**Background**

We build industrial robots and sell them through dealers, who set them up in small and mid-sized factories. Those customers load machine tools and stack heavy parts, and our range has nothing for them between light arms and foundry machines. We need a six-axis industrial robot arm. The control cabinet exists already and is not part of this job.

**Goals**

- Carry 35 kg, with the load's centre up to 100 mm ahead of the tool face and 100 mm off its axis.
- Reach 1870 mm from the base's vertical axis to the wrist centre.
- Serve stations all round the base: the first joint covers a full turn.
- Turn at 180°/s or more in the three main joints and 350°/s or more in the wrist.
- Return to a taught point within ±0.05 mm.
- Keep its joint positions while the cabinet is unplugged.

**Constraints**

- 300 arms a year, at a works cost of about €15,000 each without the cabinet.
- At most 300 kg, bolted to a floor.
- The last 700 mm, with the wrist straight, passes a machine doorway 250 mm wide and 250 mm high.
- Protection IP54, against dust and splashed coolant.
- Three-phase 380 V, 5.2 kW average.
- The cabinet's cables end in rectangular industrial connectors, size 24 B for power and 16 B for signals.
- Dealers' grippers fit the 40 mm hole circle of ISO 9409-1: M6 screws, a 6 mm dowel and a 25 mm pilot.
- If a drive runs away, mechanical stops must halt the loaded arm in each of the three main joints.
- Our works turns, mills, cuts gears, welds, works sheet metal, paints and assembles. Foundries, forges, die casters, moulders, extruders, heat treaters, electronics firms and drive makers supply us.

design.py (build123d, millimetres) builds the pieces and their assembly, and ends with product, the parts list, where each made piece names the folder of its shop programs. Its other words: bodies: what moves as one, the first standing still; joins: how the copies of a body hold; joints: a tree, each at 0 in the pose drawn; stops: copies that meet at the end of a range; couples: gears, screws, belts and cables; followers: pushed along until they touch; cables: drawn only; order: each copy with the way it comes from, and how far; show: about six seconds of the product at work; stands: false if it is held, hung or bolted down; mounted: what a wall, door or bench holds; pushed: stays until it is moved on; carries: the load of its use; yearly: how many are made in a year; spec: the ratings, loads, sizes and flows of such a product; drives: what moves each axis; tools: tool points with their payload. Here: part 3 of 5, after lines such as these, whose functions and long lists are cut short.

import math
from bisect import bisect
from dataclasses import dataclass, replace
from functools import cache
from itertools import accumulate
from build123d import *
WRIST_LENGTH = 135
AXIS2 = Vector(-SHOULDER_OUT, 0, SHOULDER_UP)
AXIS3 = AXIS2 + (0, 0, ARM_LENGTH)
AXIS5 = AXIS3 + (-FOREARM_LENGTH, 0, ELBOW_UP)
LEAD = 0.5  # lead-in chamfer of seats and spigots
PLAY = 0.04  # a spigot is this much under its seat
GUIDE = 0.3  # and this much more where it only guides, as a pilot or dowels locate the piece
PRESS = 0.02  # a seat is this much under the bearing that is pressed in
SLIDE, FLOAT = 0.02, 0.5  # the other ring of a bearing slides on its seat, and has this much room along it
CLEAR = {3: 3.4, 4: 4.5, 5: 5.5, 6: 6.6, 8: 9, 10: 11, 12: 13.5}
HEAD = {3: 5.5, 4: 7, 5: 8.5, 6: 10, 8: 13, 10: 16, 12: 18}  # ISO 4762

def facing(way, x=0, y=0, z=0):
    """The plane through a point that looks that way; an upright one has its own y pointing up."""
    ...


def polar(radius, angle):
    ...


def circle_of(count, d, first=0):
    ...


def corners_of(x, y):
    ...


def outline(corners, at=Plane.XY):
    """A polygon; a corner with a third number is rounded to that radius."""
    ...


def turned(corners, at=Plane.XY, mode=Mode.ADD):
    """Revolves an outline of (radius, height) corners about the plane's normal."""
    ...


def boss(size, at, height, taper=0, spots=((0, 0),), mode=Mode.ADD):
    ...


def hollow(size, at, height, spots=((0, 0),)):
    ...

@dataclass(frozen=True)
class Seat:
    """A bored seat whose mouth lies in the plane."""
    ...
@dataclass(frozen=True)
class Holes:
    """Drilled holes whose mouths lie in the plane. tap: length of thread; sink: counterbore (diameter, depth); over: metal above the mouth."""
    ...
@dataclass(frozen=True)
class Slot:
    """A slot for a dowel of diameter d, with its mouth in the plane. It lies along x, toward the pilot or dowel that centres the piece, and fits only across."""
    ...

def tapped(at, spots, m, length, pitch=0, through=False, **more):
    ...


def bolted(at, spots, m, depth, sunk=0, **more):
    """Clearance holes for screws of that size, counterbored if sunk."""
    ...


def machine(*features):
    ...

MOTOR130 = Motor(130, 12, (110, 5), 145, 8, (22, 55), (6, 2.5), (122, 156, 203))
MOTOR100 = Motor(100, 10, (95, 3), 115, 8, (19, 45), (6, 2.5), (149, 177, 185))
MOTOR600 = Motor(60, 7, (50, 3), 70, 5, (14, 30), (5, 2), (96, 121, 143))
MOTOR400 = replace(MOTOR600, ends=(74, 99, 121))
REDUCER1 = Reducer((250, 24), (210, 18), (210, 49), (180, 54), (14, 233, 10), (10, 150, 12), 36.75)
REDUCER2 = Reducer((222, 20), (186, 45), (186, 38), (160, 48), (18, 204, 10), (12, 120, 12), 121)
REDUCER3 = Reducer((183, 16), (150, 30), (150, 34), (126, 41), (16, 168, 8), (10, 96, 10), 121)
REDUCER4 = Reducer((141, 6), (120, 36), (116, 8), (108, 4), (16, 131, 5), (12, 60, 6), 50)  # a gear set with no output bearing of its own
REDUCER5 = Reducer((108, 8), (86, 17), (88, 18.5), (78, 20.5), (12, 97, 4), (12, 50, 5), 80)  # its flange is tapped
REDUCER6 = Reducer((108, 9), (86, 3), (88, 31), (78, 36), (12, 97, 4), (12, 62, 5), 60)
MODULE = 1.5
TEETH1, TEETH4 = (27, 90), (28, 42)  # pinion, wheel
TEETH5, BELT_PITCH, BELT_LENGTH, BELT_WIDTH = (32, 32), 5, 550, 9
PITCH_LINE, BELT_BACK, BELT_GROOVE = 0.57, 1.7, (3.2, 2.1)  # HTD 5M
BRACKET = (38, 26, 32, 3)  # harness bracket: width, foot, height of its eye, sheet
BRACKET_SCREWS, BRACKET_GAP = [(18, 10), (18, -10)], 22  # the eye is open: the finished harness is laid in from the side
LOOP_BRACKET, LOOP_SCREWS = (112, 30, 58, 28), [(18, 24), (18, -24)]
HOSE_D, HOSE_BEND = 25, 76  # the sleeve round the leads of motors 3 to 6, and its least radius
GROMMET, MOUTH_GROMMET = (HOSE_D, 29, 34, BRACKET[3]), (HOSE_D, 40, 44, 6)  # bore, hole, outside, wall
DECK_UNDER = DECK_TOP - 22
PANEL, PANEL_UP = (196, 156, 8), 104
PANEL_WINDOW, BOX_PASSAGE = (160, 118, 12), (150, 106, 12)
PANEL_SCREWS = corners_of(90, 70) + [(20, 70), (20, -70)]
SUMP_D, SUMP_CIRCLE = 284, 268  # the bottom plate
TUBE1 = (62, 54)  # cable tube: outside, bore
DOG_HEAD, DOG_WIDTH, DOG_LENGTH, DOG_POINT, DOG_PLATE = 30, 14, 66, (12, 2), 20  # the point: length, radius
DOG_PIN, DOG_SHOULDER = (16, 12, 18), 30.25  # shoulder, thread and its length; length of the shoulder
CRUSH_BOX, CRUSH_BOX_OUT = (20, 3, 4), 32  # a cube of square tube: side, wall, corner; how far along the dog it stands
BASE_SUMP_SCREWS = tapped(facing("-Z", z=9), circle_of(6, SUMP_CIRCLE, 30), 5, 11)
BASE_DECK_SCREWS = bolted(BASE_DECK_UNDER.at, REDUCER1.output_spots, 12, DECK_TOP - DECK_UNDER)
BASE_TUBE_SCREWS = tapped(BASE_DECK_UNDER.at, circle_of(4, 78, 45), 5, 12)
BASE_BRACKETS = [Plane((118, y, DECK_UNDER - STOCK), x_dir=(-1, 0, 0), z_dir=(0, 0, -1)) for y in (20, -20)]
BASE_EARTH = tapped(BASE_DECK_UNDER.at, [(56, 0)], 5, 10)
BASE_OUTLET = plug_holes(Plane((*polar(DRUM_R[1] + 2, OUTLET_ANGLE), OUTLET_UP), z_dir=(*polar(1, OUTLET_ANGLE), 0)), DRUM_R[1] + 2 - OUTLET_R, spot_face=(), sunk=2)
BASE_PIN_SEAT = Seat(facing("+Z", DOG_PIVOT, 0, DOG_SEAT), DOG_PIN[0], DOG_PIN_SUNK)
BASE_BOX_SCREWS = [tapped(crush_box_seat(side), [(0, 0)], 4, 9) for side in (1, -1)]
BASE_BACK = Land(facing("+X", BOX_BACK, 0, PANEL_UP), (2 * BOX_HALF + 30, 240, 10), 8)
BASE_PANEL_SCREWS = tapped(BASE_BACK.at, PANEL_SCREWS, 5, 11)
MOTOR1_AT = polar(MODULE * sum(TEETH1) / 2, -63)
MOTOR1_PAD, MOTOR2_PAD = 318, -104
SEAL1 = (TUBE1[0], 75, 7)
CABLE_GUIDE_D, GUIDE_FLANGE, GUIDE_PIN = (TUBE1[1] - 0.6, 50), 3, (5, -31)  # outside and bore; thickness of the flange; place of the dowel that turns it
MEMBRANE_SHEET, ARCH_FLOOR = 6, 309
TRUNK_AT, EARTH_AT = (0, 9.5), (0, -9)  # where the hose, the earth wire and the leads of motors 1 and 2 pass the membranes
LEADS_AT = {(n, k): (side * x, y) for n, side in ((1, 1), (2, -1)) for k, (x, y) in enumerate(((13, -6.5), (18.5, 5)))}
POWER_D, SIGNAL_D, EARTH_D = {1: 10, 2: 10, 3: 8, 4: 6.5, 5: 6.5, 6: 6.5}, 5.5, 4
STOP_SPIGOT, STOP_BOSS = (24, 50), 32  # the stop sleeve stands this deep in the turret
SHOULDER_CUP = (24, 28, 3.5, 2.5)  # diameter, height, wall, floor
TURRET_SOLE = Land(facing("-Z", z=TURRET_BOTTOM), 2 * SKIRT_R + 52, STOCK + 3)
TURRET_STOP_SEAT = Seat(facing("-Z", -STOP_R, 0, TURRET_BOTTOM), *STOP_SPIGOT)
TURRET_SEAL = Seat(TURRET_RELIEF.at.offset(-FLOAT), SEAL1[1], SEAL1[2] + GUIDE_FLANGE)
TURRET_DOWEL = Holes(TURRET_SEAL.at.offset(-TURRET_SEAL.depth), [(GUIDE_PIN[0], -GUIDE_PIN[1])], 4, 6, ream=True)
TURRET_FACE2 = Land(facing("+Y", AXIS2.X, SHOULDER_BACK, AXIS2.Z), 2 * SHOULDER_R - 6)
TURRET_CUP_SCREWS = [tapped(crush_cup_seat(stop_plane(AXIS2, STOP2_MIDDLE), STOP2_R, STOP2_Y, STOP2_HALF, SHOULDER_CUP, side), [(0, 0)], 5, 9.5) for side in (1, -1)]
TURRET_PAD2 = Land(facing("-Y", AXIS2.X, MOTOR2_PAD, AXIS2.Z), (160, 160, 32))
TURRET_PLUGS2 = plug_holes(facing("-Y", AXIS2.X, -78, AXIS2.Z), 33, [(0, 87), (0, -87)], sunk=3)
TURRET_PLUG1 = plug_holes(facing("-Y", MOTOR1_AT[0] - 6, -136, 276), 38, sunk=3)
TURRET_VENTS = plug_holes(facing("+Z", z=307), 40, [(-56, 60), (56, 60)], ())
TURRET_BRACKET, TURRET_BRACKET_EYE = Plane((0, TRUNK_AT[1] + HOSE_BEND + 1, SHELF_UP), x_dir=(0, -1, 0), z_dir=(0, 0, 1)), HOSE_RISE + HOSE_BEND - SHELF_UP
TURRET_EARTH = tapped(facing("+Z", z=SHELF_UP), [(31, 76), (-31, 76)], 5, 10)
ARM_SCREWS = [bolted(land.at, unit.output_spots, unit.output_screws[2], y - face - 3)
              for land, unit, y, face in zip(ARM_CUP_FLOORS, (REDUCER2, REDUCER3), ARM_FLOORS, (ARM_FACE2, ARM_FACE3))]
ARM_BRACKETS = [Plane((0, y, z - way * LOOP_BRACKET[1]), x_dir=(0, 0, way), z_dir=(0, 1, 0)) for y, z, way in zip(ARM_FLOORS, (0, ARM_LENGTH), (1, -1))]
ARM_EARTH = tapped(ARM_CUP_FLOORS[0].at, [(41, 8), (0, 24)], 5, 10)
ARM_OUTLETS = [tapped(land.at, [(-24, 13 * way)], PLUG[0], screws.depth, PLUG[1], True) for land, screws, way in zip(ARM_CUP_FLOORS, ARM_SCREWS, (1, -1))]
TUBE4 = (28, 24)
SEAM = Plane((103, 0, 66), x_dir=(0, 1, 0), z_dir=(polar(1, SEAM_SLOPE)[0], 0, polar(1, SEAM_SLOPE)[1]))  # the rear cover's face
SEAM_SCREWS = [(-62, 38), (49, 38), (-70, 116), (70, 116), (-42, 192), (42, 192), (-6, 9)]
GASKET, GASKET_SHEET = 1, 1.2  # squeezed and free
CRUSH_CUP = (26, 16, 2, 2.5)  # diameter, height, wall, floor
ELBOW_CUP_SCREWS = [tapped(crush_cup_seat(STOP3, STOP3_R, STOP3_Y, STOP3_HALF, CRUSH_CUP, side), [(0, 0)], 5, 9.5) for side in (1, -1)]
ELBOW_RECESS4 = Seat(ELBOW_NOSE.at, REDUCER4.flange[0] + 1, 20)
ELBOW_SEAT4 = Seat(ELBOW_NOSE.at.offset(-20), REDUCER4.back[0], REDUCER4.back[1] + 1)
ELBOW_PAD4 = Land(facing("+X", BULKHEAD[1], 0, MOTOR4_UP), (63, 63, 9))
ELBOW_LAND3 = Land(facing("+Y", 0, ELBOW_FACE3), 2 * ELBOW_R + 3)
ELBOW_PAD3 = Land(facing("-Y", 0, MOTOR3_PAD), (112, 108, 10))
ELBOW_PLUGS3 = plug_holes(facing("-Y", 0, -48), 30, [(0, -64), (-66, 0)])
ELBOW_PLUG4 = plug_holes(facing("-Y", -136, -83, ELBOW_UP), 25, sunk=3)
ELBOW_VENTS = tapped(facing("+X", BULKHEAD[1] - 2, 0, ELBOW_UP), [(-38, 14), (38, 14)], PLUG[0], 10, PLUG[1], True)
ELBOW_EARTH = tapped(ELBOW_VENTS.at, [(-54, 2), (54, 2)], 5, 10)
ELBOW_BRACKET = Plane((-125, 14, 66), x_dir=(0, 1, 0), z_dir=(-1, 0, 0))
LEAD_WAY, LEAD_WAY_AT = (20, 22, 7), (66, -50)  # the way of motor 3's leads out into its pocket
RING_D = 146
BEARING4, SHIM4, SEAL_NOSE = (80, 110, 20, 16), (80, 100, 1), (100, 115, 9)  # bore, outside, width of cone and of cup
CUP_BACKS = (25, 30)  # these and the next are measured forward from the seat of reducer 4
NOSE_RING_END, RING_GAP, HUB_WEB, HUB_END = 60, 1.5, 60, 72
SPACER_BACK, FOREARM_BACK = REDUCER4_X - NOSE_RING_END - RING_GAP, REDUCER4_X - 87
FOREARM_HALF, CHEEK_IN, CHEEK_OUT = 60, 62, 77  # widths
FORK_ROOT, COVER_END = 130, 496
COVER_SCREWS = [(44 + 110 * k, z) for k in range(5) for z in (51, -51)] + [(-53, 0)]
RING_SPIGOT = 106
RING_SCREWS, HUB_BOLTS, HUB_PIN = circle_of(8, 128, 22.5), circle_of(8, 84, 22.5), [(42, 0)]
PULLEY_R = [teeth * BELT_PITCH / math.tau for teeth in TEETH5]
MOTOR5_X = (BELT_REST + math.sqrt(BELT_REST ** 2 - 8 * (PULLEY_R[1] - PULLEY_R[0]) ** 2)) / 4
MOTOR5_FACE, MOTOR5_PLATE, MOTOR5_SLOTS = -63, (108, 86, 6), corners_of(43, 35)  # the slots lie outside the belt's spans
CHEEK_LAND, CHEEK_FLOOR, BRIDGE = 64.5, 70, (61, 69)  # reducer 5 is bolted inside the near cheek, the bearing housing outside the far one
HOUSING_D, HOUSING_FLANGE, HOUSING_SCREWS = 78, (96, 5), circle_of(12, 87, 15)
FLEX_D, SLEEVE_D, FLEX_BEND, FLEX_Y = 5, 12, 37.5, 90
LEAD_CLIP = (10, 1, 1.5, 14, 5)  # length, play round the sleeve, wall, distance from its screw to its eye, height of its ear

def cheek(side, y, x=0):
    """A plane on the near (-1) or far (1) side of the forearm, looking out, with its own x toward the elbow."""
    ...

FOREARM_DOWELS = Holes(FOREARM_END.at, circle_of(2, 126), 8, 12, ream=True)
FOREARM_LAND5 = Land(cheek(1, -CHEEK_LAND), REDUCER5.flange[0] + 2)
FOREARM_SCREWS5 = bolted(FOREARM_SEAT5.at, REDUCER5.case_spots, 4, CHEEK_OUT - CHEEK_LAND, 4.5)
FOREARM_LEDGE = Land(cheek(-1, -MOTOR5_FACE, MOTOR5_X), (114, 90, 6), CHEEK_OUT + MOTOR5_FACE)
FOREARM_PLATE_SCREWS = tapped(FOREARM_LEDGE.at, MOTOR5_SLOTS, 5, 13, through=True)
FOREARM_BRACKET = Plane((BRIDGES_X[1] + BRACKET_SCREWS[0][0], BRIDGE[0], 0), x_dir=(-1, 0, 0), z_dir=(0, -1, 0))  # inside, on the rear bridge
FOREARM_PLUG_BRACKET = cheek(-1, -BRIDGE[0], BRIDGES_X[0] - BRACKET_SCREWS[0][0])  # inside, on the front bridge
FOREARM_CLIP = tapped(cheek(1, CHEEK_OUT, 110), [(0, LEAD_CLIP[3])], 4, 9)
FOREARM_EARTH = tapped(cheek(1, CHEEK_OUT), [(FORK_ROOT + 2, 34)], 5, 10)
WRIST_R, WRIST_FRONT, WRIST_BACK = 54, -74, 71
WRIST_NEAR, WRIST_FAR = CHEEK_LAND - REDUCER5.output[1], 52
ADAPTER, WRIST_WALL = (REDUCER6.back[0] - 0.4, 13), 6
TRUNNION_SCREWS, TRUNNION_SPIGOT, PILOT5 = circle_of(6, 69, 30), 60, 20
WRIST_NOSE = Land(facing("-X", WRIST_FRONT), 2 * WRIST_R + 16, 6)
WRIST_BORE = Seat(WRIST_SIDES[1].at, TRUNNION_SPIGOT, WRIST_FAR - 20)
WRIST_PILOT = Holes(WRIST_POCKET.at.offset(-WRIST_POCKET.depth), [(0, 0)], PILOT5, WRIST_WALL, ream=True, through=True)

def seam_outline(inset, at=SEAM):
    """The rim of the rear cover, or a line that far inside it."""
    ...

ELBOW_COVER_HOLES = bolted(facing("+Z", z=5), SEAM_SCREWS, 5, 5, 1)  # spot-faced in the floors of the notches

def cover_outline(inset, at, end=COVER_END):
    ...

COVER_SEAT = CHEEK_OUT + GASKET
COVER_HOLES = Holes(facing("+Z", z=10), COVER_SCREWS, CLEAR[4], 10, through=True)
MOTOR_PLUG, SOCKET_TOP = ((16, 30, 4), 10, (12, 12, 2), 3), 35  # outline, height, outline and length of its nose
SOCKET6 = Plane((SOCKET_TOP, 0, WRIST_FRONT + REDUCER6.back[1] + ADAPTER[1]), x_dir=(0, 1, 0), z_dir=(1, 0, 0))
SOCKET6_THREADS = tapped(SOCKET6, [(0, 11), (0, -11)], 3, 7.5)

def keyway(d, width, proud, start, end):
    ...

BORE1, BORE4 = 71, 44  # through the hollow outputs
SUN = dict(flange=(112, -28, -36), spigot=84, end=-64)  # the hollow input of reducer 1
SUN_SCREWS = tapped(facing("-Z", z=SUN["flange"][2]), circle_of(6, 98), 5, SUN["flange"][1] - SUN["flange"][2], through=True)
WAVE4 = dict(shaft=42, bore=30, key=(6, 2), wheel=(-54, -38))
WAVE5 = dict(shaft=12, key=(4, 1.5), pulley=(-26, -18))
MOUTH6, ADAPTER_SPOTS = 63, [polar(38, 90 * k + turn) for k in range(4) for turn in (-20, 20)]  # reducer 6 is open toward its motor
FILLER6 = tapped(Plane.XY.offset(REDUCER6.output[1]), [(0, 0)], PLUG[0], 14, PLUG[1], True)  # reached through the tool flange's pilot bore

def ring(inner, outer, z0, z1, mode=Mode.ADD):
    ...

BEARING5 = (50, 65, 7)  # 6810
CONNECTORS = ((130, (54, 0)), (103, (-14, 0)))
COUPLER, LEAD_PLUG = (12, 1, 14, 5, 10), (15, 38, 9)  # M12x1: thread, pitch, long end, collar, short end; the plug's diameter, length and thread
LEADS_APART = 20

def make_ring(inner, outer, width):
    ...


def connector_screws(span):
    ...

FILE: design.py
def make_coupler():
    """Its collar stands on z = 0."""
    d, _, under, collar, over = COUPLER
    with BuildPart() as coupler:
        boss(d, Plane.XY.offset(-under), under + collar + over)
        with BuildSketch():
            RegularPolygon(7, 6, major_radius=False)
        extrude(amount=collar)
    return coupler.part


def make_lead_plug():
    """Its mouth is z = 0, and its lead leaves toward +z."""
    d, length, thread = LEAD_PLUG
    with BuildPart() as plug:
        turned([(COUPLER[0] / 2, 0), (d / 2, 0), (d / 2, 11), (d / 2 - 1, 11), (d / 2 - 1, length - 10), (4.5, length), (0, length), (0, thread), (COUPLER[0] / 2, thread)])
    return plug.part


def make_motor_plug():
    """It stands on z = 0, and its leads leave toward +z."""
    size, height, nose, length = MOTOR_PLUG
    with BuildPart() as plug:
        boss(size, Plane.XY, height)
        boss((nose[0] - 0.2, nose[1] - 0.2, nose[2]), Plane.XY.offset(-length), length)
        hollow(CLEAR[3], Plane.XY, height, SOCKET6_THREADS.spots)
    return plug.part


def make_lead_clip():
    """Its screw stands on the origin. The sleeve turns and slides in its eye, which is slit; the slit is left out"""
    (length, play, wall, apart, ear), rise = LEAD_CLIP, FLEX_Y - CHEEK_OUT
    r, side = (SLEEVE_D + play) / 2 + wall, facing("+X", -length / 2)
    with BuildPart() as clip:
        extrude(outline([(length / 2, 0), (length / 2, ear), (r - apart, ear), (r - apart, rise), (-r - apart, rise), (-r - apart, 0)], side), length, dir=side.z_dir)
        boss(2 * r, side, length, spots=[(-apart, rise)])
        hollow(SLEEVE_D + play, side, length, [(-apart, rise)])
        hollow(CLEAR[4], Plane.XY, ear)
    return clip.part


def make_belt():
    """Lies on both pulleys; the wrist's is at the origin. Its teeth are left out"""
    with BuildPart() as belt:
        for grow, mode in ((BELT_BACK, Mode.ADD), (0, Mode.SUBTRACT)):
            small, large = (r - PITCH_LINE + grow for r in PULLEY_R)
            turn = math.degrees(math.acos((large - small) / MOTOR5_X))
            (a, b), (c, e) = polar(large, turn), polar(small, turn)
            with BuildSketch():
                with BuildLine():
                    ThreePointArc((a, b), (-large, 0), (a, -b))
                    Line((a, -b), (MOTOR5_X + c, -e))
                    ThreePointArc((MOTOR5_X + c, -e), (MOTOR5_X + small, 0), (MOTOR5_X + c, e))
                    Line((MOTOR5_X + c, e), (a, b))
                make_face()
            extrude(amount=BELT_WIDTH, mode=mode)
    return belt.part


# ---------------------------------------------------------------- turned pieces: outlines of (radius, z), outside first
def lathe_piece(outside, inside):
    turned([*outside, *inside[::-1]])


def gear_blank_r(teeth):
    return MODULE * (teeth + 2) / 2


# The flanks are hobbed to size and stay as hardened, with backlash for the quench in place of a gear grinder
# A mesh has 0.18 as hobbed. The quench takes 0.04 to 0.10 of it; what is left adds 0.11 at most to the lost motion of axis 1 at full reach.
BACKLASH = 0.09  # of each gear


def gear_teeth(teeth, z0, z1):
    """Cuts involute gaps of 20 degrees; a tooth stands on +x."""
    pitch, root = MODULE * teeth / 2, MODULE * (teeth / 2 - 1.25)
    base, tip = pitch * math.cos(math.radians(20)), gear_blank_r(teeth) + 0.3

    def half_gap(r):
        slope = math.acos(min(base / r, 1))
        return 90 / teeth + math.degrees(BACKLASH / 2 / pitch + math.tan(slope) - slope - math.tan(math.radians(20)) + math.radians(20))
    start = max(base, root)
    flank = [start + (tip - start) * k / 4 for k in range(5)]
    with BuildSketch(Plane.XY.offset(z0)) as gap:
        with BuildLine():
            sides = [Spline([polar(r, 180 / teeth + way * half_gap(r)) for r in flank]) for way in (1, -1)]
            Line(sides[0] @ 1, sides[1] @ 1)
            Polyline(sides[0] @ 0, *[polar(root, 180 / teeth + way * half_gap(start)) for way in (1, -1) if start > root], sides[1] @ 0)
        make_face()
    cutter = Solid.extrude(gap.sketch.face(), (0, 0, z1 - z0))
    add([cutter.rotate(Axis.Z, 360 * k / teeth) for k in range(teeth)], mode=Mode.SUBTRACT)


def hub_bore(d, z0, z1):
    return [(d / 2 + LEAD, z0), (d / 2, z0 + LEAD), (d / 2, z1 - LEAD), (d / 2 + LEAD, z1)]


def pinion_outlines(motor, teeth, hub, width):
    """In its motor's frame: it stands on the shaft's shoulder, and a little proud of its end."""
    z0, z1, tip = motor.pilot[1] + 2, motor.shaft[1] + 0.3, gear_blank_r(teeth)
    return [(hub / 2, z0), (hub / 2, z1 - width), (tip - LEAD, z1 - width), (tip, z1 - width + LEAD), (tip, z1 - LEAD), (tip - LEAD, z1)], hub_bore(motor.shaft[0], z0, z1)


def wheel_outlines(teeth, bore):
    tip = gear_blank_r(teeth)
    return [(tip - LEAD, 0), (tip, LEAD), (tip, WHEEL_WIDTH - LEAD), (tip - LEAD, WHEEL_WIDTH)], hub_bore(bore, 0, WHEEL_WIDTH)


WHEEL_WIDTH, PINION_WIDTHS = 16, (20, 15)
PINION1, PINION4 = pinion_outlines(MOTOR130, TEETH1[0], 34, PINION_WIDTHS[0]), pinion_outlines(MOTOR600, TEETH4[0], 26, PINION_WIDTHS[1])
WHEEL1, WHEEL4 = wheel_outlines(TEETH1[1], SUN["spigot"]), wheel_outlines(TEETH4[1], WAVE4["shaft"])
WHEEL1_SCREWS = bolted(Plane.XY.offset(WHEEL_WIDTH), SUN_SCREWS.spots, 5, WHEEL_WIDTH, 7)
PULLEY_TOP, PULLEY_FLANGE, PULLEY_WIDTH = MOTOR600.shaft[1] + 0.3, (56, 18, 19.5), 10.5
MOTOR_PULLEY = ([(14, 5), (14, PULLEY_FLANGE[1]), (PULLEY_FLANGE[0] / 2, PULLEY_FLANGE[1]), (PULLEY_FLANGE[0] / 2, PULLEY_FLANGE[2]), (PULLEY_R[0] - PITCH_LINE, PULLEY_FLANGE[2]), (PULLEY_R[0] - PITCH_LINE, PULLEY_TOP)],
                hub_bore(MOTOR600.shaft[0], 5, PULLEY_TOP))
PULLEY_HUB = WAVE5["pulley"][1] - WAVE5["pulley"][0]
WRIST_PULLEY = ([(PULLEY_R[1] - PITCH_LINE, 0), (PULLEY_R[1] - PITCH_LINE, PULLEY_WIDTH)], [*hub_bore(WAVE5["shaft"], 0, PULLEY_HUB), (14, PULLEY_HUB), (14, PULLEY_WIDTH)])

TUBE1_FLANGE, TUBE1_LENGTH = 5, 147
CABLE_TUBE1 = ([(46, -TUBE1_FLANGE), (46, 0), (TUBE1[0] / 2 - PLAY / 2, 0), (TUBE1[0] / 2 - PLAY / 2, TUBE1_LENGTH - 2), (TUBE1[0] / 2 - 1, TUBE1_LENGTH)],
               [(TUBE1[1] / 2 + 2, -TUBE1_FLANGE), (TUBE1[1] / 2, 2 - TUBE1_FLANGE), (TUBE1[1] / 2, TUBE1_LENGTH - 1.5), (TUBE1[1] / 2 + 1.5, TUBE1_LENGTH)])
TUBE1_SCREWS = bolted(facing("-Z", z=-TUBE1_FLANGE), BASE_TUBE_SCREWS.spots, 5, TUBE1_FLANGE)
TUBE4_FLANGE, TUBE4_LENGTH = 4, HUB_WEB + 70
CABLE_TUBE4 = ([(24, -TUBE4_FLANGE), (24, 0), (TUBE4[0] / 2 - PLAY / 2, 0), (TUBE4[0] / 2 - PLAY / 2, TUBE4_LENGTH - 1.5), (TUBE4[0] / 2 - 0.7, TUBE4_LENGTH)],
               [(TUBE4[1] / 2 + 1.5, -TUBE4_FLANGE), (TUBE4[1] / 2, 1.5 - TUBE4_FLANGE), (TUBE4[1] / 2, TUBE4_LENGTH - LEAD), (TUBE4[1] / 2 + LEAD, TUBE4_LENGTH)])
TUBE4_SCREWS = bolted(facing("-Z", z=-TUBE4_FLANGE), circle_of(4, 39, 45), 4, TUBE4_FLANGE)


def spigot(d, root, end):
    """A spigot for a seat of that diameter, with its lead-in, in the order of rising z."""
    way = 1 if end > root else -1
    return [((d - PLAY) / 2, root), ((d - PLAY) / 2, end - way * LEAD), ((d - PLAY) / 2 - LEAD, end)][::way]


# The spigot of the stop sleeve takes the blow; its screw only keeps it from falling out.
STOP_D, STOP_LENGTH, STOP_SEAT = 26, 29, 18
STOP_SLEEVE = ([*spigot(STOP_SPIGOT[0], 0, 1 - STOP_SPIGOT[1]), (STOP_D / 2, 0), (STOP_D / 2, STOP_LENGTH - 2), (STOP_D / 2 - 2, STOP_LENGTH)],
               [(CLEAR[10] / 2, 1 - STOP_SPIGOT[1]), (CLEAR[10] / 2, STOP_SEAT), (HEAD[10] / 2 + 0.5, STOP_SEAT), (HEAD[10] / 2 + 0.5, STOP_LENGTH)])
GUIDE_R, GUIDE_BORE_R, GUIDE_LENGTH = CABLE_GUIDE_D[0] / 2, CABLE_GUIDE_D[1] / 2, TUBE1_LENGTH + TUBE1_FLANGE + 5
CABLE_GUIDE = ([(GUIDE_R - LEAD, -GUIDE_LENGTH), (GUIDE_R, 2 - GUIDE_LENGTH), (GUIDE_R, 0), (SEAL1[1] / 2 - 0.1, 0), (SEAL1[1] / 2 - 0.1, GUIDE_FLANGE - LEAD), (SEAL1[1] / 2 - 0.1 - LEAD, GUIDE_FLANGE)],
               [(GUIDE_BORE_R + 0.8, -GUIDE_LENGTH), (GUIDE_BORE_R, 3 - GUIDE_LENGTH), (GUIDE_BORE_R, GUIDE_FLANGE - LEAD), (GUIDE_BORE_R + LEAD, GUIDE_FLANGE)])
GUIDE_HOLE = Holes(Plane.XY.offset(GUIDE_FLANGE), [GUIDE_PIN], TURRET_DOWEL.d + 0.2, GUIDE_FLANGE, through=True)
CRUSH_CUP_BORE, SHOULDER_CUP_BORE = (Holes(Plane.XY.offset(height), [(0, 0)], CLEAR[5], height, sink=(d - 2 * wall, height - floor), through=True)
                                     for d, height, wall, floor in (CRUSH_CUP, SHOULDER_CUP))
CRUSH_BOX_HOLES = [Holes(Plane.XY.offset(z), [(0, 0)], d, CRUSH_BOX[1], through=True) for d, z in ((HEAD[4] + 1, CRUSH_BOX[0]), (CLEAR[4], CRUSH_BOX[1]))]  # for the screw's head and shank

# The nose ring and the hub are drawn from the seat of reducer 4. The ring is centred on the gear set's own pilot.
# Ring, hub and bearings are all of steel, so the cups' 0.04 of interference and the preload stay as they are when the elbow warms.
RING_R, CUP_R, CONE_R, HEAD_R = RING_D / 2, (BEARING4[1] - 2 * PRESS) / 2, BEARING4[0] / 2, SEAL_NOSE[0] / 2
NOSE_RING_BACK, NOSE_SEAM, NOSE_SEAL_FLOOR = REDUCER4.flange[1], ELBOW_RECESS4.depth + 0.3, NOSE_RING_END - SEAL_NOSE[2]
NOSE_PILOT_R, NOSE_PILOT_FLOOR = (REDUCER4.front[0] + PLAY) / 2, REDUCER4.front[1] + LEAD
NOSE_RING = ([*spigot(ELBOW_RECESS4.d - GUIDE, NOSE_SEAM, NOSE_RING_BACK), (RING_R - 1, NOSE_SEAM), (RING_R, NOSE_SEAM + 1), (RING_R, NOSE_RING_END - LEAD), (RING_R - LEAD, NOSE_RING_END)],
             [(NOSE_PILOT_R + LEAD, NOSE_RING_BACK), (NOSE_PILOT_R, NOSE_RING_BACK + LEAD), (NOSE_PILOT_R, NOSE_PILOT_FLOOR), (CUP_R + LEAD, NOSE_PILOT_FLOOR),
              (CUP_R, NOSE_PILOT_FLOOR + LEAD), (CUP_R, CUP_BACKS[0]), (CUP_R - 4, CUP_BACKS[0]), (CUP_R - 4, CUP_BACKS[1]), (CUP_R, CUP_BACKS[1]),
              (CUP_R, NOSE_SEAL_FLOOR - LEAD), (CUP_R + LEAD, NOSE_SEAL_FLOOR), (SEAL_NOSE[1] / 2, NOSE_SEAL_FLOOR), (SEAL_NOSE[1] / 2, NOSE_RING_END - LEAD), (SEAL_NOSE[1] / 2 + LEAD, NOSE_RING_END)])
NOSE_RING_SCREWS = bolted(Plane.XY.offset(NOSE_RING_END), REDUCER4.case_spots, 5, NOSE_RING_END - NOSE_RING_BACK, 6)
# Both cones are pressed on; the output flange clamps the rear one through a shim that is picked for 0.03 of preload.
HUB_BACK, HUB_SHOULDER = REDUCER4.output[1], CUP_BACKS[1] + BEARING4[2]
HUB = ([*spigot(BORE4, HUB_BACK, HUB_BACK - 3), (CONE_R - LEAD, HUB_BACK), (CONE_R + PRESS / 2, HUB_BACK + 2),
        (CONE_R + PRESS / 2, HUB_SHOULDER), (HEAD_R - LEAD, HUB_SHOULDER), (HEAD_R, HUB_SHOULDER + LEAD), (HEAD_R, HUB_END - 1.5), (HEAD_R - 0.7, HUB_END)],
       [(TUBE4[0] / 2 + LEAD, HUB_BACK - 3), (TUBE4[0] / 2, HUB_BACK - 3 + LEAD), (TUBE4[0] / 2, HUB_WEB - 1.2), (TUBE4[0] / 2 + 2.05, HUB_WEB - 1.2), (TUBE4[0] / 2 + 2.05, HUB_WEB), (35.5, HUB_WEB), (35.5, HUB_END)])
HUB_SCREWS = bolted(Plane.XY.offset(HUB_WEB), REDUCER4.output_spots, 6, HUB_WEB - HUB_BACK)
HUB_TUBE_SCREWS = tapped(HUB_SCREWS.at, TUBE4_SCREWS.spots, 4, 7.5)
HUB_THREADS = tapped(Plane.XY.offset(HUB_END), HUB_BOLTS, 8, 14)
HUB_DOWEL = Holes(HUB_THREADS.at, HUB_PIN, 6, 8, ream=True)
SPACER_LENGTH, SPACER_RECESS = SPACER_BACK - FOREARM_BACK, HUB_END - NOSE_RING_END - RING_GAP
SPACER_END = SPACER_LENGTH + 3
SPACER = ([(RING_R - LEAD, 0), (RING_R, LEAD), (RING_R, SPACER_LENGTH - LEAD), (RING_R - LEAD, SPACER_LENGTH), *spigot(RING_SPIGOT - GUIDE, SPACER_LENGTH, SPACER_END)],
          [(HEAD_R + LEAD, 0), (HEAD_R + PLAY / 2, LEAD), (HEAD_R + PLAY / 2, SPACER_RECESS), (33, SPACER_RECESS), (33, SPACER_END - 1), (34, SPACER_END)])
SPACER_SCREWS = bolted(facing("-Z"), RING_SCREWS, 8, SPACER_LENGTH, 9)
# One of the forearm's dowels centres the spacer, and the other clocks it in a slot. On the hub, the recess centres it and the dowel lies in a slot.
SPACER_DOWEL = replace(FOREARM_DOWELS, at=Plane.XY.offset(SPACER_LENGTH), spots=FOREARM_DOWELS.spots[:1], depth=10)
SPACER_SLOT = Slot(SPACER_DOWEL.at, FOREARM_DOWELS.spots[1], SPACER_DOWEL.d, SPACER_DOWEL.depth)
SPACER_BOLTS = bolted(Plane.XY.offset(SPACER_END), HUB_BOLTS, 8, SPACER_END - SPACER_RECESS)
SPACER_HUB_SLOT = Slot(facing("-Z", z=SPACER_RECESS), HUB_PIN[0], HUB_DOWEL.d, HUB_DOWEL.depth)

# The clamp plate centres the wrist on reducer 5 and spreads the screws' load: 12 x 9 kN x 0.15 on a 25 radius hold 400 N m.
CLAMP_THICK = 2
CLAMP_PLATE = ([*spigot(PILOT5, 0, -WRIST_WALL - 4), (TRUNNION_SPIGOT / 2 - 0.4, 0), (TRUNNION_SPIGOT / 2 - 0.4, CLAMP_THICK)], hub_bore(12, -WRIST_WALL - 4, CLAMP_THICK))
CLAMP_SCREWS = bolted(Plane.XY.offset(CLAMP_THICK), REDUCER5.output_spots, 5, CLAMP_THICK)
# Bearing 5 is pressed into its housing and slides on the trunnion, so that reducer 5 alone locates the wrist along the axis.
TRUNNION_FLANGE, TRUNNION_BEARING, TRUNNION_LENGTH, TRUNNION_BORE = 6, 12, 22, 36
TRUNNION = ([*spigot(TRUNNION_SPIGOT, 0, -4), (38.5, 0), (38.5, TRUNNION_FLANGE), (27, TRUNNION_FLANGE), (27, TRUNNION_BEARING - FLOAT),
             ((BEARING5[0] - SLIDE) / 2, TRUNNION_BEARING - FLOAT), ((BEARING5[0] - SLIDE) / 2, TRUNNION_LENGTH - LEAD), (BEARING5[0] / 2 - LEAD, TRUNNION_LENGTH)],
            [(TRUNNION_BORE / 2 + 1.5, -4), (TRUNNION_BORE / 2, -2.5), (TRUNNION_BORE / 2, TRUNNION_LENGTH - 8), (TRUNNION_BORE / 2 + 5, TRUNNION_LENGTH)])
TRUNNION_HOLES = bolted(Plane.XY.offset(TRUNNION_FLANGE), TRUNNION_SCREWS, 4, TRUNNION_FLANGE)
HOUSING_SEAT = WRIST_FAR + TRUNNION_BEARING + BEARING5[2] - CHEEK_FLOOR
HOUSING = ([*spigot(HOUSING_D, 0, -7), (HOUSING_FLANGE[0] / 2, 0), (HOUSING_FLANGE[0] / 2, HOUSING_FLANGE[1])],
           [(BEARING5[1] / 2 + LEAD, -7), ((BEARING5[1] - PRESS) / 2, LEAD - 7), ((BEARING5[1] - PRESS) / 2, HOUSING_SEAT), (30.5, HOUSING_SEAT), (30.5, HOUSING_FLANGE[1])])
HOUSING_HOLES = bolted(Plane.XY.offset(HOUSING_FLANGE[1]), HOUSING_SCREWS, 4, HOUSING_FLANGE[1])
# The adapter is the lid of reducer 6's grease room: an O-ring lies on each of its faces, and the motor's threads are blind.
MOTOR_ADAPTER = ([(ADAPTER[0] / 2 - LEAD, 0), (ADAPTER[0] / 2, LEAD), (ADAPTER[0] / 2, ADAPTER[1]), *spigot(MOUTH6, ADAPTER[1], ADAPTER[1] + 2)], hub_bore(MOTOR400.pilot[0], 0, ADAPTER[1] + 2))
ADAPTER_MOTOR_SCREWS = tapped(facing("-Z"), MOTOR400.spots, 5, 8.5)
ADAPTER_SCREWS = bolted(facing("-Z"), ADAPTER_SPOTS, 3, ADAPTER[1], 4)

# The tool face has the hole circle, dowel hole and pilot of ISO 9409-1-40, with seven threads.
FLANGE_LENGTH, FLANGE_DISC, FLANGE_FACE_D = 28, 18, 84
TOOL_FLANGE = ([(WRIST_R - LEAD, 0), (WRIST_R, LEAD), (WRIST_R, FLANGE_DISC - 1), (WRIST_R - 1, FLANGE_DISC), (FLANGE_FACE_D / 2, FLANGE_DISC), (FLANGE_FACE_D / 2, FLANGE_LENGTH - 1), (FLANGE_FACE_D / 2 - 1, FLANGE_LENGTH)],
               [(REDUCER6.output[0] / 2 + LEAD, 0), (REDUCER6.output[0] / 2, LEAD), (REDUCER6.output[0] / 2, 3), (12.5, 3), (12.5, FLANGE_LENGTH - LEAD), (12.5 + LEAD, FLANGE_LENGTH)])
FLANGE_SCREWS = bolted(Plane.XY.offset(FLANGE_LENGTH), REDUCER6.output_spots, 5, FLANGE_LENGTH - 3, 6)
FLANGE_THREADS = tapped(FLANGE_SCREWS.at, circle_of(8, 40, 90)[1:], 6, 10)
FLANGE_DOWEL = Holes(FLANGE_SCREWS.at, [(0, 20)], 6, 10, ream=True)


def make_pinion_1():
    with BuildPart() as pinion:
        lathe_piece(*PINION1)
        gear_teeth(TEETH1[0], PINION1[0][1][1], PINION1[0][-1][1])
        keyway(MOTOR130.shaft[0], *MOTOR130.key, 0, 60)
    return pinion.part


def make_centre_gear():
    with BuildPart() as wheel:
        lathe_piece(*WHEEL1)
        gear_teeth(TEETH1[1], 0, WHEEL_WIDTH)
        machine(WHEEL1_SCREWS)
    return wheel.part


def make_pinion_4():
    with BuildPart() as pinion:
        lathe_piece(*PINION4)
        gear_teeth(TEETH4[0], PINION4[0][1][1], PINION4[0][-1][1])
        keyway(MOTOR600.shaft[0], *MOTOR600.key, 0, 40)
    return pinion.part


def make_wheel_4():
    with BuildPart() as wheel:
        lathe_piece(*WHEEL4)
        gear_teeth(TEETH4[1], 0, WHEEL_WIDTH)
        keyway(WAVE4["shaft"], *WAVE4["key"], 0, WHEEL_WIDTH)
    return wheel.part


def groove_bottom(teeth):
    """The radius of the centre of a belt groove's round bottom."""
    return teeth * BELT_PITCH / math.tau - PITCH_LINE - BELT_GROOVE[1] + BELT_GROOVE[0] / 2


def belt_grooves(teeth, z0, z1):
    with BuildSketch(Plane.XY.offset(z0)) as grooves:
        with PolarLocations(groove_bottom(teeth) + 1, teeth):
            SlotCenterToCenter(2, BELT_GROOVE[0])
    extrude(grooves.sketch, z1 - z0, mode=Mode.SUBTRACT)


def make_motor_pulley():
    with BuildPart() as pulley:
        lathe_piece(*MOTOR_PULLEY)
        belt_grooves(TEETH5[0], PULLEY_FLANGE[2], PULLEY_TOP)
        keyway(MOTOR600.shaft[0], *MOTOR600.key, 0, 40)
    return pulley.part


def make_wrist_pulley():
    with BuildPart() as pulley:
        lathe_piece(*WRIST_PULLEY)
        belt_grooves(TEETH5[1], 0, PULLEY_WIDTH)
        keyway(WAVE5["shaft"], *WAVE5["key"], 0, PULLEY_WIDTH)
    return pulley.part


def drilled_round(outlines, *holes):
    with BuildPart() as piece:
        lathe_piece(*outlines)
        machine(*holes)
    return piece.part


def make_stop_sleeve():
    return drilled_round(STOP_SLEEVE)


def make_crush_cup():
    with BuildPart() as cup:
        boss(CRUSH_CUP[0], Plane.XY, CRUSH_CUP[1])
        machine(CRUSH_CUP_BORE)
    return cup.part


def make_shoulder_crush_cup():
    with BuildPart() as cup:
        boss(SHOULDER_CUP[0], Plane.XY, SHOULDER_CUP[1])
        machine(SHOULDER_CUP_BORE)
    return cup.part


def make_crush_box():
    """It stands on z = 0, and folds along x."""
    side, wall, corner = CRUSH_BOX
    end = facing("+X", -side / 2, 0, side / 2)
    with BuildPart() as box:
        boss((side, side, corner), end, side)
        hollow((side - 2 * wall, side - 2 * wall, corner - wall), end, side)
        machine(*CRUSH_BOX_HOLES)
    return box.part


def make_cable_guide():
    return drilled_round(CABLE_GUIDE, GUIDE_HOLE)


def make_cable_tube_1():
    return drilled_round(CABLE_TUBE1, TUBE1_SCREWS)


def make_cable_tube_4():
    return drilled_round(CABLE_TUBE4, TUBE4_SCREWS)


def make_nose_ring():
    return drilled_round(NOSE_RING, NOSE_RING_SCREWS)


def make_forearm_hub():
    return drilled_round(HUB, HUB_SCREWS, HUB_TUBE_SCREWS, HUB_THREADS, HUB_DOWEL)


def make_forearm_spacer():
    return drilled_round(SPACER, SPACER_SCREWS, SPACER_DOWEL, SPACER_SLOT, SPACER_BOLTS, SPACER_HUB_SLOT)


def make_clamp_plate():
    return drilled_round(CLAMP_PLATE, CLAMP_SCREWS)


def make_trunnion():
    return drilled_round(TRUNNION, TRUNNION_HOLES)


def make_bearing_housing():
    return drilled_round(HOUSING, HOUSING_HOLES)


def make_motor_adapter():
    return drilled_round(MOTOR_ADAPTER, ADAPTER_MOTOR_SCREWS, ADAPTER_SCREWS)


def make_tool_flange():
    return drilled_round(TOOL_FLANGE, FLANGE_SCREWS, FLANGE_THREADS, FLANGE_DOWEL)


# ---------------------------------------------------------------- sheet pieces and the board
PANEL_SHEET, SUMP_SHEET = 4, 2
BOARD, BOARD_AT, BOARD_HOLES, STANDOFF = (46, 104, 2), (-56, 0), corners_of(18, 40), (4.2, 12)
BOARD_OUTLETS = [(7 * (k - 2.5), 47.5) for k in range(6)]  # one for each encoder
CELLS_AT = [(-9.5, 22), (9.5, 22)]  # the plus pins of the two AA holders
HOLDER_PEGS = [(x + a, y + b) for x, y in CELLS_AT for a, b in ((6, -2.75), (-6, -49.23))]
PANEL_THREADS = tapped(Plane.XY.offset(PANEL_SHEET), [(x + a, y + b) for span, (x, y) in CONNECTORS for a, b in connector_screws(span)], 4, PANEL_SHEET, through=True)
PANEL_STANDOFFS = Holes(PANEL_THREADS.at, [(BOARD_AT[0] + x, BOARD_AT[1] + y) for x, y in BOARD_HOLES], STANDOFF[0], PANEL_SHEET, through=True)
PLATE_THREADS = tapped(Plane.XY.offset(MOTOR5_PLATE[2]), MOTOR600.spots, 5, MOTOR5_PLATE[2], through=True)
PLATE_PILOT = Seat(facing("-Z"), MOTOR600.pilot[0], MOTOR5_PLATE[2])
END_WASHERS = {"large": (CLEAR[6], 30, 3), "small": (CLEAR[5], 22, 1.5), "pulley": (CLEAR[5], PULLEY_FLANGE[0], 1.5)}
DOG_BORE = Holes(Plane.XY.offset(DOG_PLATE), [(0, 0)], DOG_PIN[0], DOG_PLATE, ream=True, through=True)
PLUG_BRACKET = (44, 27, 17)  # width, height, height of the couplers
PLUG_BRACKET_THREADS = tapped(facing("-X", 0, 0, PLUG_BRACKET[2]), [(side * LEADS_APART / 2, 0) for side in (1, -1)], COUPLER[0], BRACKET[3], COUPLER[1], True)
SQUEEZE, BUSH_SHEET, WAY_SHEET, WAY_LEADS = 0.6, 6, 6, (3, -5)  # the rubber stoppers are this much over their holes


def make_panel():
    with BuildPart() as panel:
        boss(PANEL, Plane.XY, PANEL_SHEET)
        for span, spot in CONNECTORS:
            hollow((35, span - 18, 3), Plane.XY, PANEL_SHEET, [spot])
        hollow(CLEAR[5], Plane.XY, PANEL_SHEET, PANEL_SCREWS)
        machine(PANEL_THREADS, PANEL_STANDOFFS)
    return panel.part


def make_panel_gasket():
    with BuildPart() as gasket:
        boss(PANEL, Plane.XY, GASKET_SHEET)
        hollow(PANEL_WINDOW, Plane.XY, GASKET_SHEET)
        hollow(CLEAR[5], Plane.XY, GASKET_SHEET, PANEL_SCREWS)
    return gasket.part


def make_bottom_plate():
    with BuildPart() as plate:
        boss(SUMP_D, Plane.XY, SUMP_SHEET)
        hollow(CLEAR[5], Plane.XY, SUMP_SHEET, BASE_SUMP_SCREWS.spots)
    return plate.part


def make_bottom_gasket():
    with BuildPart() as gasket:
        ring(SUMP_CIRCLE / 2 - 6, SUMP_D / 2, 0, GASKET_SHEET)
        hollow(CLEAR[5], Plane.XY, GASKET_SHEET, BASE_SUMP_SCREWS.spots)
    return gasket.part


def stopper(size, sheet, holes):
    """Rubber that closes a cable way and grips its leads; a slit to each hole lets the plugs by, and is left out"""
    with BuildPart() as rubber:
        boss((size[0] + SQUEEZE, size[1] + SQUEEZE, size[2]) if isinstance(size, tuple) else size + SQUEEZE, Plane.XY, sheet)
        for d, spot in holes:
            hollow(d, Plane.XY, sheet, [spot])
    return rubber.part


def make_tube_membrane():
    return stopper(CABLE_GUIDE_D[1], MEMBRANE_SHEET, [(HOSE_D, TRUNK_AT), (EARTH_D, EARTH_AT), *((SIGNAL_D if k else POWER_D[n], spot) for (n, k), spot in LEADS_AT.items())])


def make_lead_stopper():
    return stopper(LEAD_WAY, WAY_SHEET, [(d, (0, y)) for d, y in zip((POWER_D[3], SIGNAL_D), WAY_LEADS)])


def make_trunnion_bush():
    return stopper(TRUNNION_BORE, BUSH_SHEET, [(SLEEVE_D, (0, 0))])

def make_stop_dog():
    """Its pivot is the origin, and its point is toward -x."""
    (point, tip), half = DOG_POINT, DOG_WIDTH / 2
    with BuildPart() as dog:
        with BuildSketch() as side:
            Circle(DOG_HEAD / 2)
            Polygon((0, half), (point - DOG_LENGTH, half), (-DOG_LENGTH, tip + 0.2), (-DOG_LENGTH, -tip - 0.2), (point - DOG_LENGTH, -half), (0, -half), align=None)
            fillet(side.vertices().filter_by_position(Axis.X, -DOG_HEAD / 2, -1), 4)
            fillet(side.vertices().group_by(Axis.X)[0], tip)
        extrude(amount=DOG_PLATE)
        machine(DOG_BORE)
    return dog.part


def make_cover_gasket():
    with BuildPart() as gasket:
        extrude(cover_outline(0.5, Plane.XY, COVER_END - 0.5), GASKET_SHEET)
        extrude(cover_outline(15, Plane.XY, COVER_END - 8), GASKET_SHEET, mode=Mode.SUBTRACT)
        hollow(HOUSING_FLANGE[0], Plane.XY, GASKET_SHEET)
        hollow(CLEAR[4], Plane.XY, GASKET_SHEET, COVER_SCREWS)
    return gasket.part


def make_elbow_gasket():
    with BuildPart() as gasket:
        extrude(seam_outline(0.5, Plane.XY), GASKET_SHEET)
        extrude(seam_outline(15, Plane.XY), GASKET_SHEET, mode=Mode.SUBTRACT)
        hollow(CLEAR[5], Plane.XY, GASKET_SHEET, SEAM_SCREWS)
    return gasket.part


def make_motor_plate():
    """Slides 2 mm each way, to tension the belt."""
    with BuildPart() as plate:
        boss((*MOTOR5_PLATE[:2], 6), Plane.XY, MOTOR5_PLATE[2])
        with BuildSketch():
            with Locations(MOTOR5_SLOTS):
                SlotCenterToCenter(4, 6)
        extrude(amount=MOTOR5_PLATE[2], mode=Mode.SUBTRACT)
        machine(PLATE_PILOT, PLATE_THREADS)
    return plate.part


def make_end_washer(kind):
    return make_ring(*END_WASHERS[kind])


def make_harness_bracket(eye=BRACKET[2]):
    """An angle: its foot lies on z = 0 toward +x, its eye stands at x = 0."""
    width, foot, _, t = BRACKET
    with BuildPart() as bracket:
        extrude(outline([(0, 0, 2 * t), (foot, 0), (foot, t), (t, t, t), (t, eye), (0, eye)], facing("-Y")), width / 2, both=True)
        boss(width, facing("+X", 0, 0, eye), t)
        hollow(GROMMET[1], facing("+X", 0, 0, eye), t)
        hollow((BRACKET_GAP, width / 2, 0), facing("+X", 0, 0, eye + width / 4), t)
        hollow(CLEAR[5], Plane.XY, t, BRACKET_SCREWS)
    return bracket.part


def make_turret_bracket():
    return make_harness_bracket(TURRET_BRACKET_EYE)


def make_loop_bracket():
    """A channel: its wide foot lies on z = 0 and its eye over that, both toward +x."""
    (height, eye, wide, foot), (width, _, _, t) = LOOP_BRACKET, BRACKET
    top = Plane((eye, 0, height - t))
    with BuildPart() as bracket:
        extrude(outline([(0, 0, 2 * t), (foot, 0), (foot, t), (t, t, t), (t, height - t, t), (eye, height - t), (eye, height), (0, height, 2 * t)], facing("-Y")), width / 2, both=True)
        boss((foot - 3 * t, wide, t), Plane.XY, t, spots=[((foot + 3 * t) / 2, 0)])
        boss(width, top, t)
        hollow(GROMMET[1], top, t)
        hollow((width / 2, BRACKET_GAP, 0), top, t, [(width / 4, 0)])
        hollow(CLEAR[5], Plane.XY, t, LOOP_SCREWS)
    return bracket.part


def make_plug_bracket():
    """An angle with the harness bracket's foot; it carries the couplers of motor 6's leads."""
    (width, height, _), (_, foot, _, t) = PLUG_BRACKET, BRACKET
    with BuildPart() as bracket:
        extrude(outline([(0, 0, 2 * t), (foot, 0), (foot, t), (t, t, t), (t, height), (0, height)], facing("-Y")), width / 2, both=True)
        hollow(CLEAR[5], Plane.XY, t, BRACKET_SCREWS)
        machine(PLUG_BRACKET_THREADS)
    return bracket.part


def make_backup_board():
    with BuildPart() as board:
        boss(BOARD, Plane.XY, 1.6)
        hollow(3.2, Plane.XY, 1.6, BOARD_HOLES)
        hollow(2.64, Plane.XY, 1.6, HOLDER_PEGS)
    return board.part


# ---------------------------------------------------------------- where the pieces stand
def frame(origin, z, x):
    return Plane(Vector(origin), x_dir=x, z_dir=z).location


def up(z):
    return Pos(0, 0, z)


X, Y, Z = Vector(1, 0, 0), Vector(0, 1, 0), Vector(0, 0, 1)
FLIP = Rot(180, 0, 0)
AT_ARM, AT_ELBOW, AT_WRIST = Pos(AXIS2), Pos(AXIS3), Pos(AXIS5)
AT_MOTOR = {1: frame((*MOTOR1_AT, MOTOR1_PAD), -Z, X), 2: frame(TURRET_PAD2.at.origin, Y, -Z), 3: AT_ELBOW * frame(ELBOW_PAD3.at.origin, Y, X),
            4: AT_ELBOW * frame(ELBOW_PAD4.at.origin, -X, Z), 5: AT_WRIST * FOREARM_LEDGE.at.location, 6: AT_WRIST * frame((WRIST_FRONT + REDUCER6.back[1] + ADAPTER[1], 0, 0), -X, Y)}
AT_REDUCER = {1: TURRET_SOLE.at.location, 2: TURRET_FACE2.at.location, 3: AT_ELBOW * ELBOW_LAND3.at.location, 4: AT_ELBOW * ELBOW_SEAT4.at.location,
              5: AT_WRIST * FOREARM_LAND5.at.location, 6: AT_WRIST * WRIST_NOSE.at.location}
MOTORS = {1: MOTOR130, 2: MOTOR130, 3: MOTOR100, 4: MOTOR600, 5: MOTOR600, 6: MOTOR400}
REDUCERS = {1: REDUCER1, 2: REDUCER2, 3: REDUCER3, 4: REDUCER4, 5: REDUCER5, 6: REDUCER6}
# A tooth of each pinion points at a gap of its wheel.
MESH1 = math.degrees(math.atan2(MOTOR1_AT[1], MOTOR1_AT[0]))
AT_ROTOR = {**AT_MOTOR, 1: AT_MOTOR[1] * Rot(0, 0, 180 - MESH1)}
AT_SUN = AT_REDUCER[1] * Rot(0, 0, -MESH1 + 180 / TEETH1[1])
AT_CENTRE_GEAR = AT_SUN * up(SUN["flange"][2]) * FLIP
AT_WAVE4 = AT_REDUCER[4] * Rot(0, 0, -90 + 180 / TEETH4[1])
AT_WRIST_PULLEY = AT_REDUCER[5] * up(WAVE5["pulley"][1]) * FLIP
AT_WAVE6 = AT_WRIST * frame(WRIST_NOSE.at.origin, -X, Y)
AT_TUBE1, AT_HUB = up(DECK_UNDER), AT_REDUCER[4]
AT_TUBE4, AT_SPACER = AT_HUB * up(HUB_WEB) * FLIP, AT_WRIST * facing("-X", SPACER_BACK).location
AT_BEARINGS4 = [AT_HUB * up(CUP_BACKS[0]) * FLIP, AT_HUB * up(CUP_BACKS[1])]
AT_CLAMP = AT_WRIST * WRIST_PILOT.at.location
AT_TRUNNION, AT_HOUSING = AT_WRIST * WRIST_BORE.at.location, AT_WRIST * cheek(1, CHEEK_FLOOR).location
AT_FLANGE = AT_WRIST * facing("-X", FLANGE_LENGTH - WRIST_LENGTH).location
AT_COVERS = [AT_WRIST * cheek(side, COVER_SEAT).location for side in (-1, 1)]
AT_ELBOW_COVER = AT_ELBOW * SEAM.offset(GASKET).location
AT_PANEL = BASE_BACK.at.offset(GASKET).location
AT_CONNECTORS = [AT_PANEL * Pos(x, y, PANEL_SHEET) for _, (x, y) in CONNECTORS]
AT_BOARD = AT_PANEL * Pos(*BOARD_AT, PANEL_SHEET - STANDOFF[1]) * FLIP
AT_BOTTOM = BASE_SUMP_SCREWS.at.offset(GASKET).location
AT_BRACKETS = [*(at.location for at in BASE_BRACKETS), TURRET_BRACKET.location, *(AT_ARM * at.location for at in ARM_BRACKETS), AT_ELBOW * ELBOW_BRACKET.location,
               AT_WRIST * FOREARM_BRACKET.location]
BRACKETS = ["Harness bracket-1", "Harness bracket-2", "Turret bracket-1", "Loop bracket-1", "Loop bracket-2", "Harness bracket-3", "Harness bracket-4"]
EYES = {"Harness": facing("+X", z=BRACKET[2]), "Turret": facing("+X", z=TURRET_BRACKET_EYE), "Loop": facing("+Z", LOOP_BRACKET[1], 0, LOOP_BRACKET[0] - BRACKET[3])}
AT_GROMMETS = [at * EYES[name.split()[0]].location for name, at in zip(BRACKETS, AT_BRACKETS)]
BRACKET_FEET = [*((at, LOOP_SCREWS if name.startswith("Loop") else BRACKET_SCREWS) for name, at in zip(BRACKETS, AT_BRACKETS)), (AT_WRIST * FOREARM_PLUG_BRACKET.location, BRACKET_SCREWS)]
AT_PLUG_BRACKET, AT_CLIP, AT_MOTOR_PLUG = BRACKET_FEET[-1][0], AT_WRIST * FOREARM_CLIP.places()[0], AT_MOTOR[6] * SOCKET6.location
AT_COUPLERS = [AT_PLUG_BRACKET * at for at in PLUG_BRACKET_THREADS.places()]
AT_LEAD_PLUGS = [[at * FLIP * up(COUPLER[2] - LEAD_PLUG[2]), at * up(COUPLER[3] + COUPLER[4] - LEAD_PLUG[2])] for at in AT_COUPLERS]  # of the harness and of the flexing lead
GUIDE_UP, BUSH_UP, STOPPER_UP = TURRET_SEAL.at.origin.Z + SEAL1[2], FLEX_Y - FLEX_BEND - BUSH_SHEET / 2 - WRIST_FAR, 61
MEMBRANES_UP = [GUIDE_UP + GUIDE_FLANGE - k * MEMBRANE_SHEET for k in (2, 1)]
# Each end of an earth wire has a stud and a lug of its own: the link, its place, its studs, and the way that each lug points.
EARTH_STUDS = [("base", Location(), BASE_EARTH, [0]), ("turret", Location(), TURRET_EARTH, [-90, -90]), ("upper arm", AT_ARM, ARM_EARTH, [180, 90]),
               ("elbow", AT_ELBOW, ELBOW_EARTH, [90, 90]), ("forearm", AT_WRIST, FOREARM_EARTH, [0])]
EARTH_LINKS, AT_EARTHS = zip(*((link, at * stud * Rot(0, 0, turn)) for link, at, studs, turns in EARTH_STUDS for stud, turn in zip(studs.places(), turns)))
SQUEEZED = up(-(GASKET + GASKET_SHEET) / 2)
AT_STOP, AT_DOG = TURRET_STOP_SEAT.at.location, BASE_PIN_SEAT.at.location
AT_CRUSH_BOXES, AT_CRUSH_CUPS = [holes.at.location for holes in BASE_BOX_SCREWS], [AT_ELBOW * holes.at.location for holes in ELBOW_CUP_SCREWS]
AT_SHOULDER_CUPS = [holes.at.location for holes in TURRET_CUP_SCREWS]
GEAR_ENDS = {2: 149, 3: 119}  # of the input gears, from the motors' flanges
PLUGS = [*TURRET_PLUGS2.places(), *TURRET_PLUG1.places(), *(AT_ELBOW * at for at in ELBOW_PLUGS3.places() + ELBOW_PLUG4.places()), *(AT_ARM * holes.places()[0] for holes in ARM_OUTLETS)]
VENTS = [*TURRET_VENTS.places(0.5), *(AT_ELBOW * at for at in ELBOW_VENTS.places()), *BASE_OUTLET.places(2), AT_REDUCER[6] * FILLER6.places(0.5)[0]]


def heads(piece, holes, grip=None):
    """Where screws stand: in a piece's clearance holes, or that far above its tapped ones."""
    return [piece * at for at in holes.places(None if grip is None else -grip)]


def motor_screws(*axes):
    return [AT_MOTOR[n] * Pos(x, y, -MOTORS[n].flange) * FLIP for n in axes for x, y in MOTORS[n].spots]


def case_screws(n):
    return [AT_REDUCER[n] * Pos(x, y, REDUCERS[n].flange[1]) for x, y in REDUCERS[n].case_spots]


def end_screw(n, washer):
    return AT_ROTOR[n] * up(MOTORS[n].shaft[1] + 0.3 + (END_WASHERS[washer][2] if washer else 0))


CAP, BUTTON = "ISO4762", "ISO7380"
SCREWS = {  # standard, thread, length, places; the cap screws are class 12.9; all but the earth screws are set with threadlocker
    "Case screw 1": (CAP, 10, 40, case_screws(1)),
    "Case screw 2": (CAP, 10, 35, case_screws(2)),
    "Case screw 3": (CAP, 8, 30, case_screws(3)),
    "Case screw 4": (CAP, 5, 65, heads(AT_HUB, NOSE_RING_SCREWS)),
    "Case screw 5": (CAP, 4, 14, heads(AT_WRIST, FOREARM_SCREWS5)),
    "Case screw 6": (CAP, 4, 18, case_screws(6)),
    "Output screw 1": (CAP, 12, 40, heads(Location(), BASE_DECK_SCREWS)),
    "Output screw 2": (CAP, 12, 40, heads(AT_ARM, ARM_SCREWS[0])),
    "Output screw 3": (CAP, 10, 35, heads(AT_ARM, ARM_SCREWS[1])),
    "Output screw 4": (CAP, 6, 65, heads(AT_HUB, HUB_SCREWS)),
    "Output screw 5": (CAP, 5, 18, heads(AT_CLAMP, CLAMP_SCREWS)),
    "Output screw 6": (CAP, 5, 30, heads(AT_FLANGE, FLANGE_SCREWS)),
    "Motor screw M8": (CAP, 8, 25, motor_screws(1, 2, 3)),
    "Motor screw M5": (CAP, 5, 16, motor_screws(4)),
    "Motor 5 screw": (CAP, 5, 12, motor_screws(5)),
    "Motor 6 screw": (CAP, 5, 14, motor_screws(6)),
    "Pinion 1 screw": (CAP, 6, 16, [end_screw(1, "large")]),
    "Input gear 2 screw": (CAP, 6, 110, [AT_MOTOR[2] * up(GEAR_ENDS[2])]),
    "Input gear 3 screw": (CAP, 6, 90, [AT_MOTOR[3] * up(GEAR_ENDS[3])]),
    "End screw": (BUTTON, 5, 12, [end_screw(4, "small"), end_screw(5, "pulley"), AT_WRIST_PULLEY * up(PULLEY_HUB + END_WASHERS["small"][2]), end_screw(6, "small")]),
    "Centre gear screw": (CAP, 5, 16, heads(AT_CENTRE_GEAR, WHEEL1_SCREWS)),
    "Tube 1 screw": (CAP, 5, 14, heads(AT_TUBE1, TUBE1_SCREWS)),
    "Tube 4 screw": (CAP, 4, 10, heads(AT_TUBE4, TUBE4_SCREWS)),
    "Ring screw": (CAP, 8, 30, heads(AT_SPACER, SPACER_SCREWS)),
    "Forearm screw": (CAP, 8, 30, heads(AT_SPACER, SPACER_BOLTS)),
    "Motor plate screw": (CAP, 5, 16, heads(AT_WRIST, FOREARM_PLATE_SCREWS, MOTOR5_PLATE[2] + 1)),
    "Trunnion screw": (CAP, 4, 14, heads(AT_TRUNNION, TRUNNION_HOLES)),
    "Housing screw": (CAP, 4, 12, heads(AT_HOUSING, HOUSING_HOLES)),
    "Adapter screw": (CAP, 3, 14, heads(AT_MOTOR[6], ADAPTER_SCREWS)),
    "Cover screw": (CAP, 4, 18, [at for cover in AT_COVERS for at in heads(cover, COVER_HOLES)]),
    "Elbow cover screw": (CAP, 5, 14, heads(AT_ELBOW_COVER, ELBOW_COVER_HOLES)),
    "Panel screw": (CAP, 5, 12, heads(Location(), BASE_PANEL_SCREWS, GASKET + PANEL_SHEET)),
    "Connector screw": (CAP, 4, 8, heads(AT_PANEL, PANEL_THREADS, 4)),
    "Bottom plate screw": (BUTTON, 5, 12, heads(Location(), BASE_SUMP_SCREWS, GASKET + SUMP_SHEET)),
    "Bracket screw": (CAP, 5, 10, [at * Pos(x, y, BRACKET[3]) for at, spots in BRACKET_FEET for x, y in spots]),
    "Clip screw": (CAP, 4, 12, [AT_CLIP * up(LEAD_CLIP[4])]),
    "Motor 6 plug screw": (CAP, 3, 16, heads(AT_MOTOR[6], SOCKET6_THREADS, MOTOR_PLUG[1])),
    "Stop screw": (CAP, 10, 80, [AT_STOP * up(STOP_SEAT)]),
    "Crush box screw": (CAP, 4, 10, [at * up(CRUSH_BOX[1]) for at in AT_CRUSH_BOXES]),
    "Crush cup screw": (BUTTON, 5, 10, [*(at * up(CRUSH_CUP[3]) for at in AT_CRUSH_CUPS), *(at * up(SHOULDER_CUP[3]) for at in AT_SHOULDER_CUPS)]),
    "Earth screw": (CAP, 5, 10, [at * up(1.4) for at in AT_EARTHS]),
    "Board screw": (CAP, 3, 6, [AT_BOARD * Pos(x, y, 1.6) for x, y in BOARD_HOLES]),
}
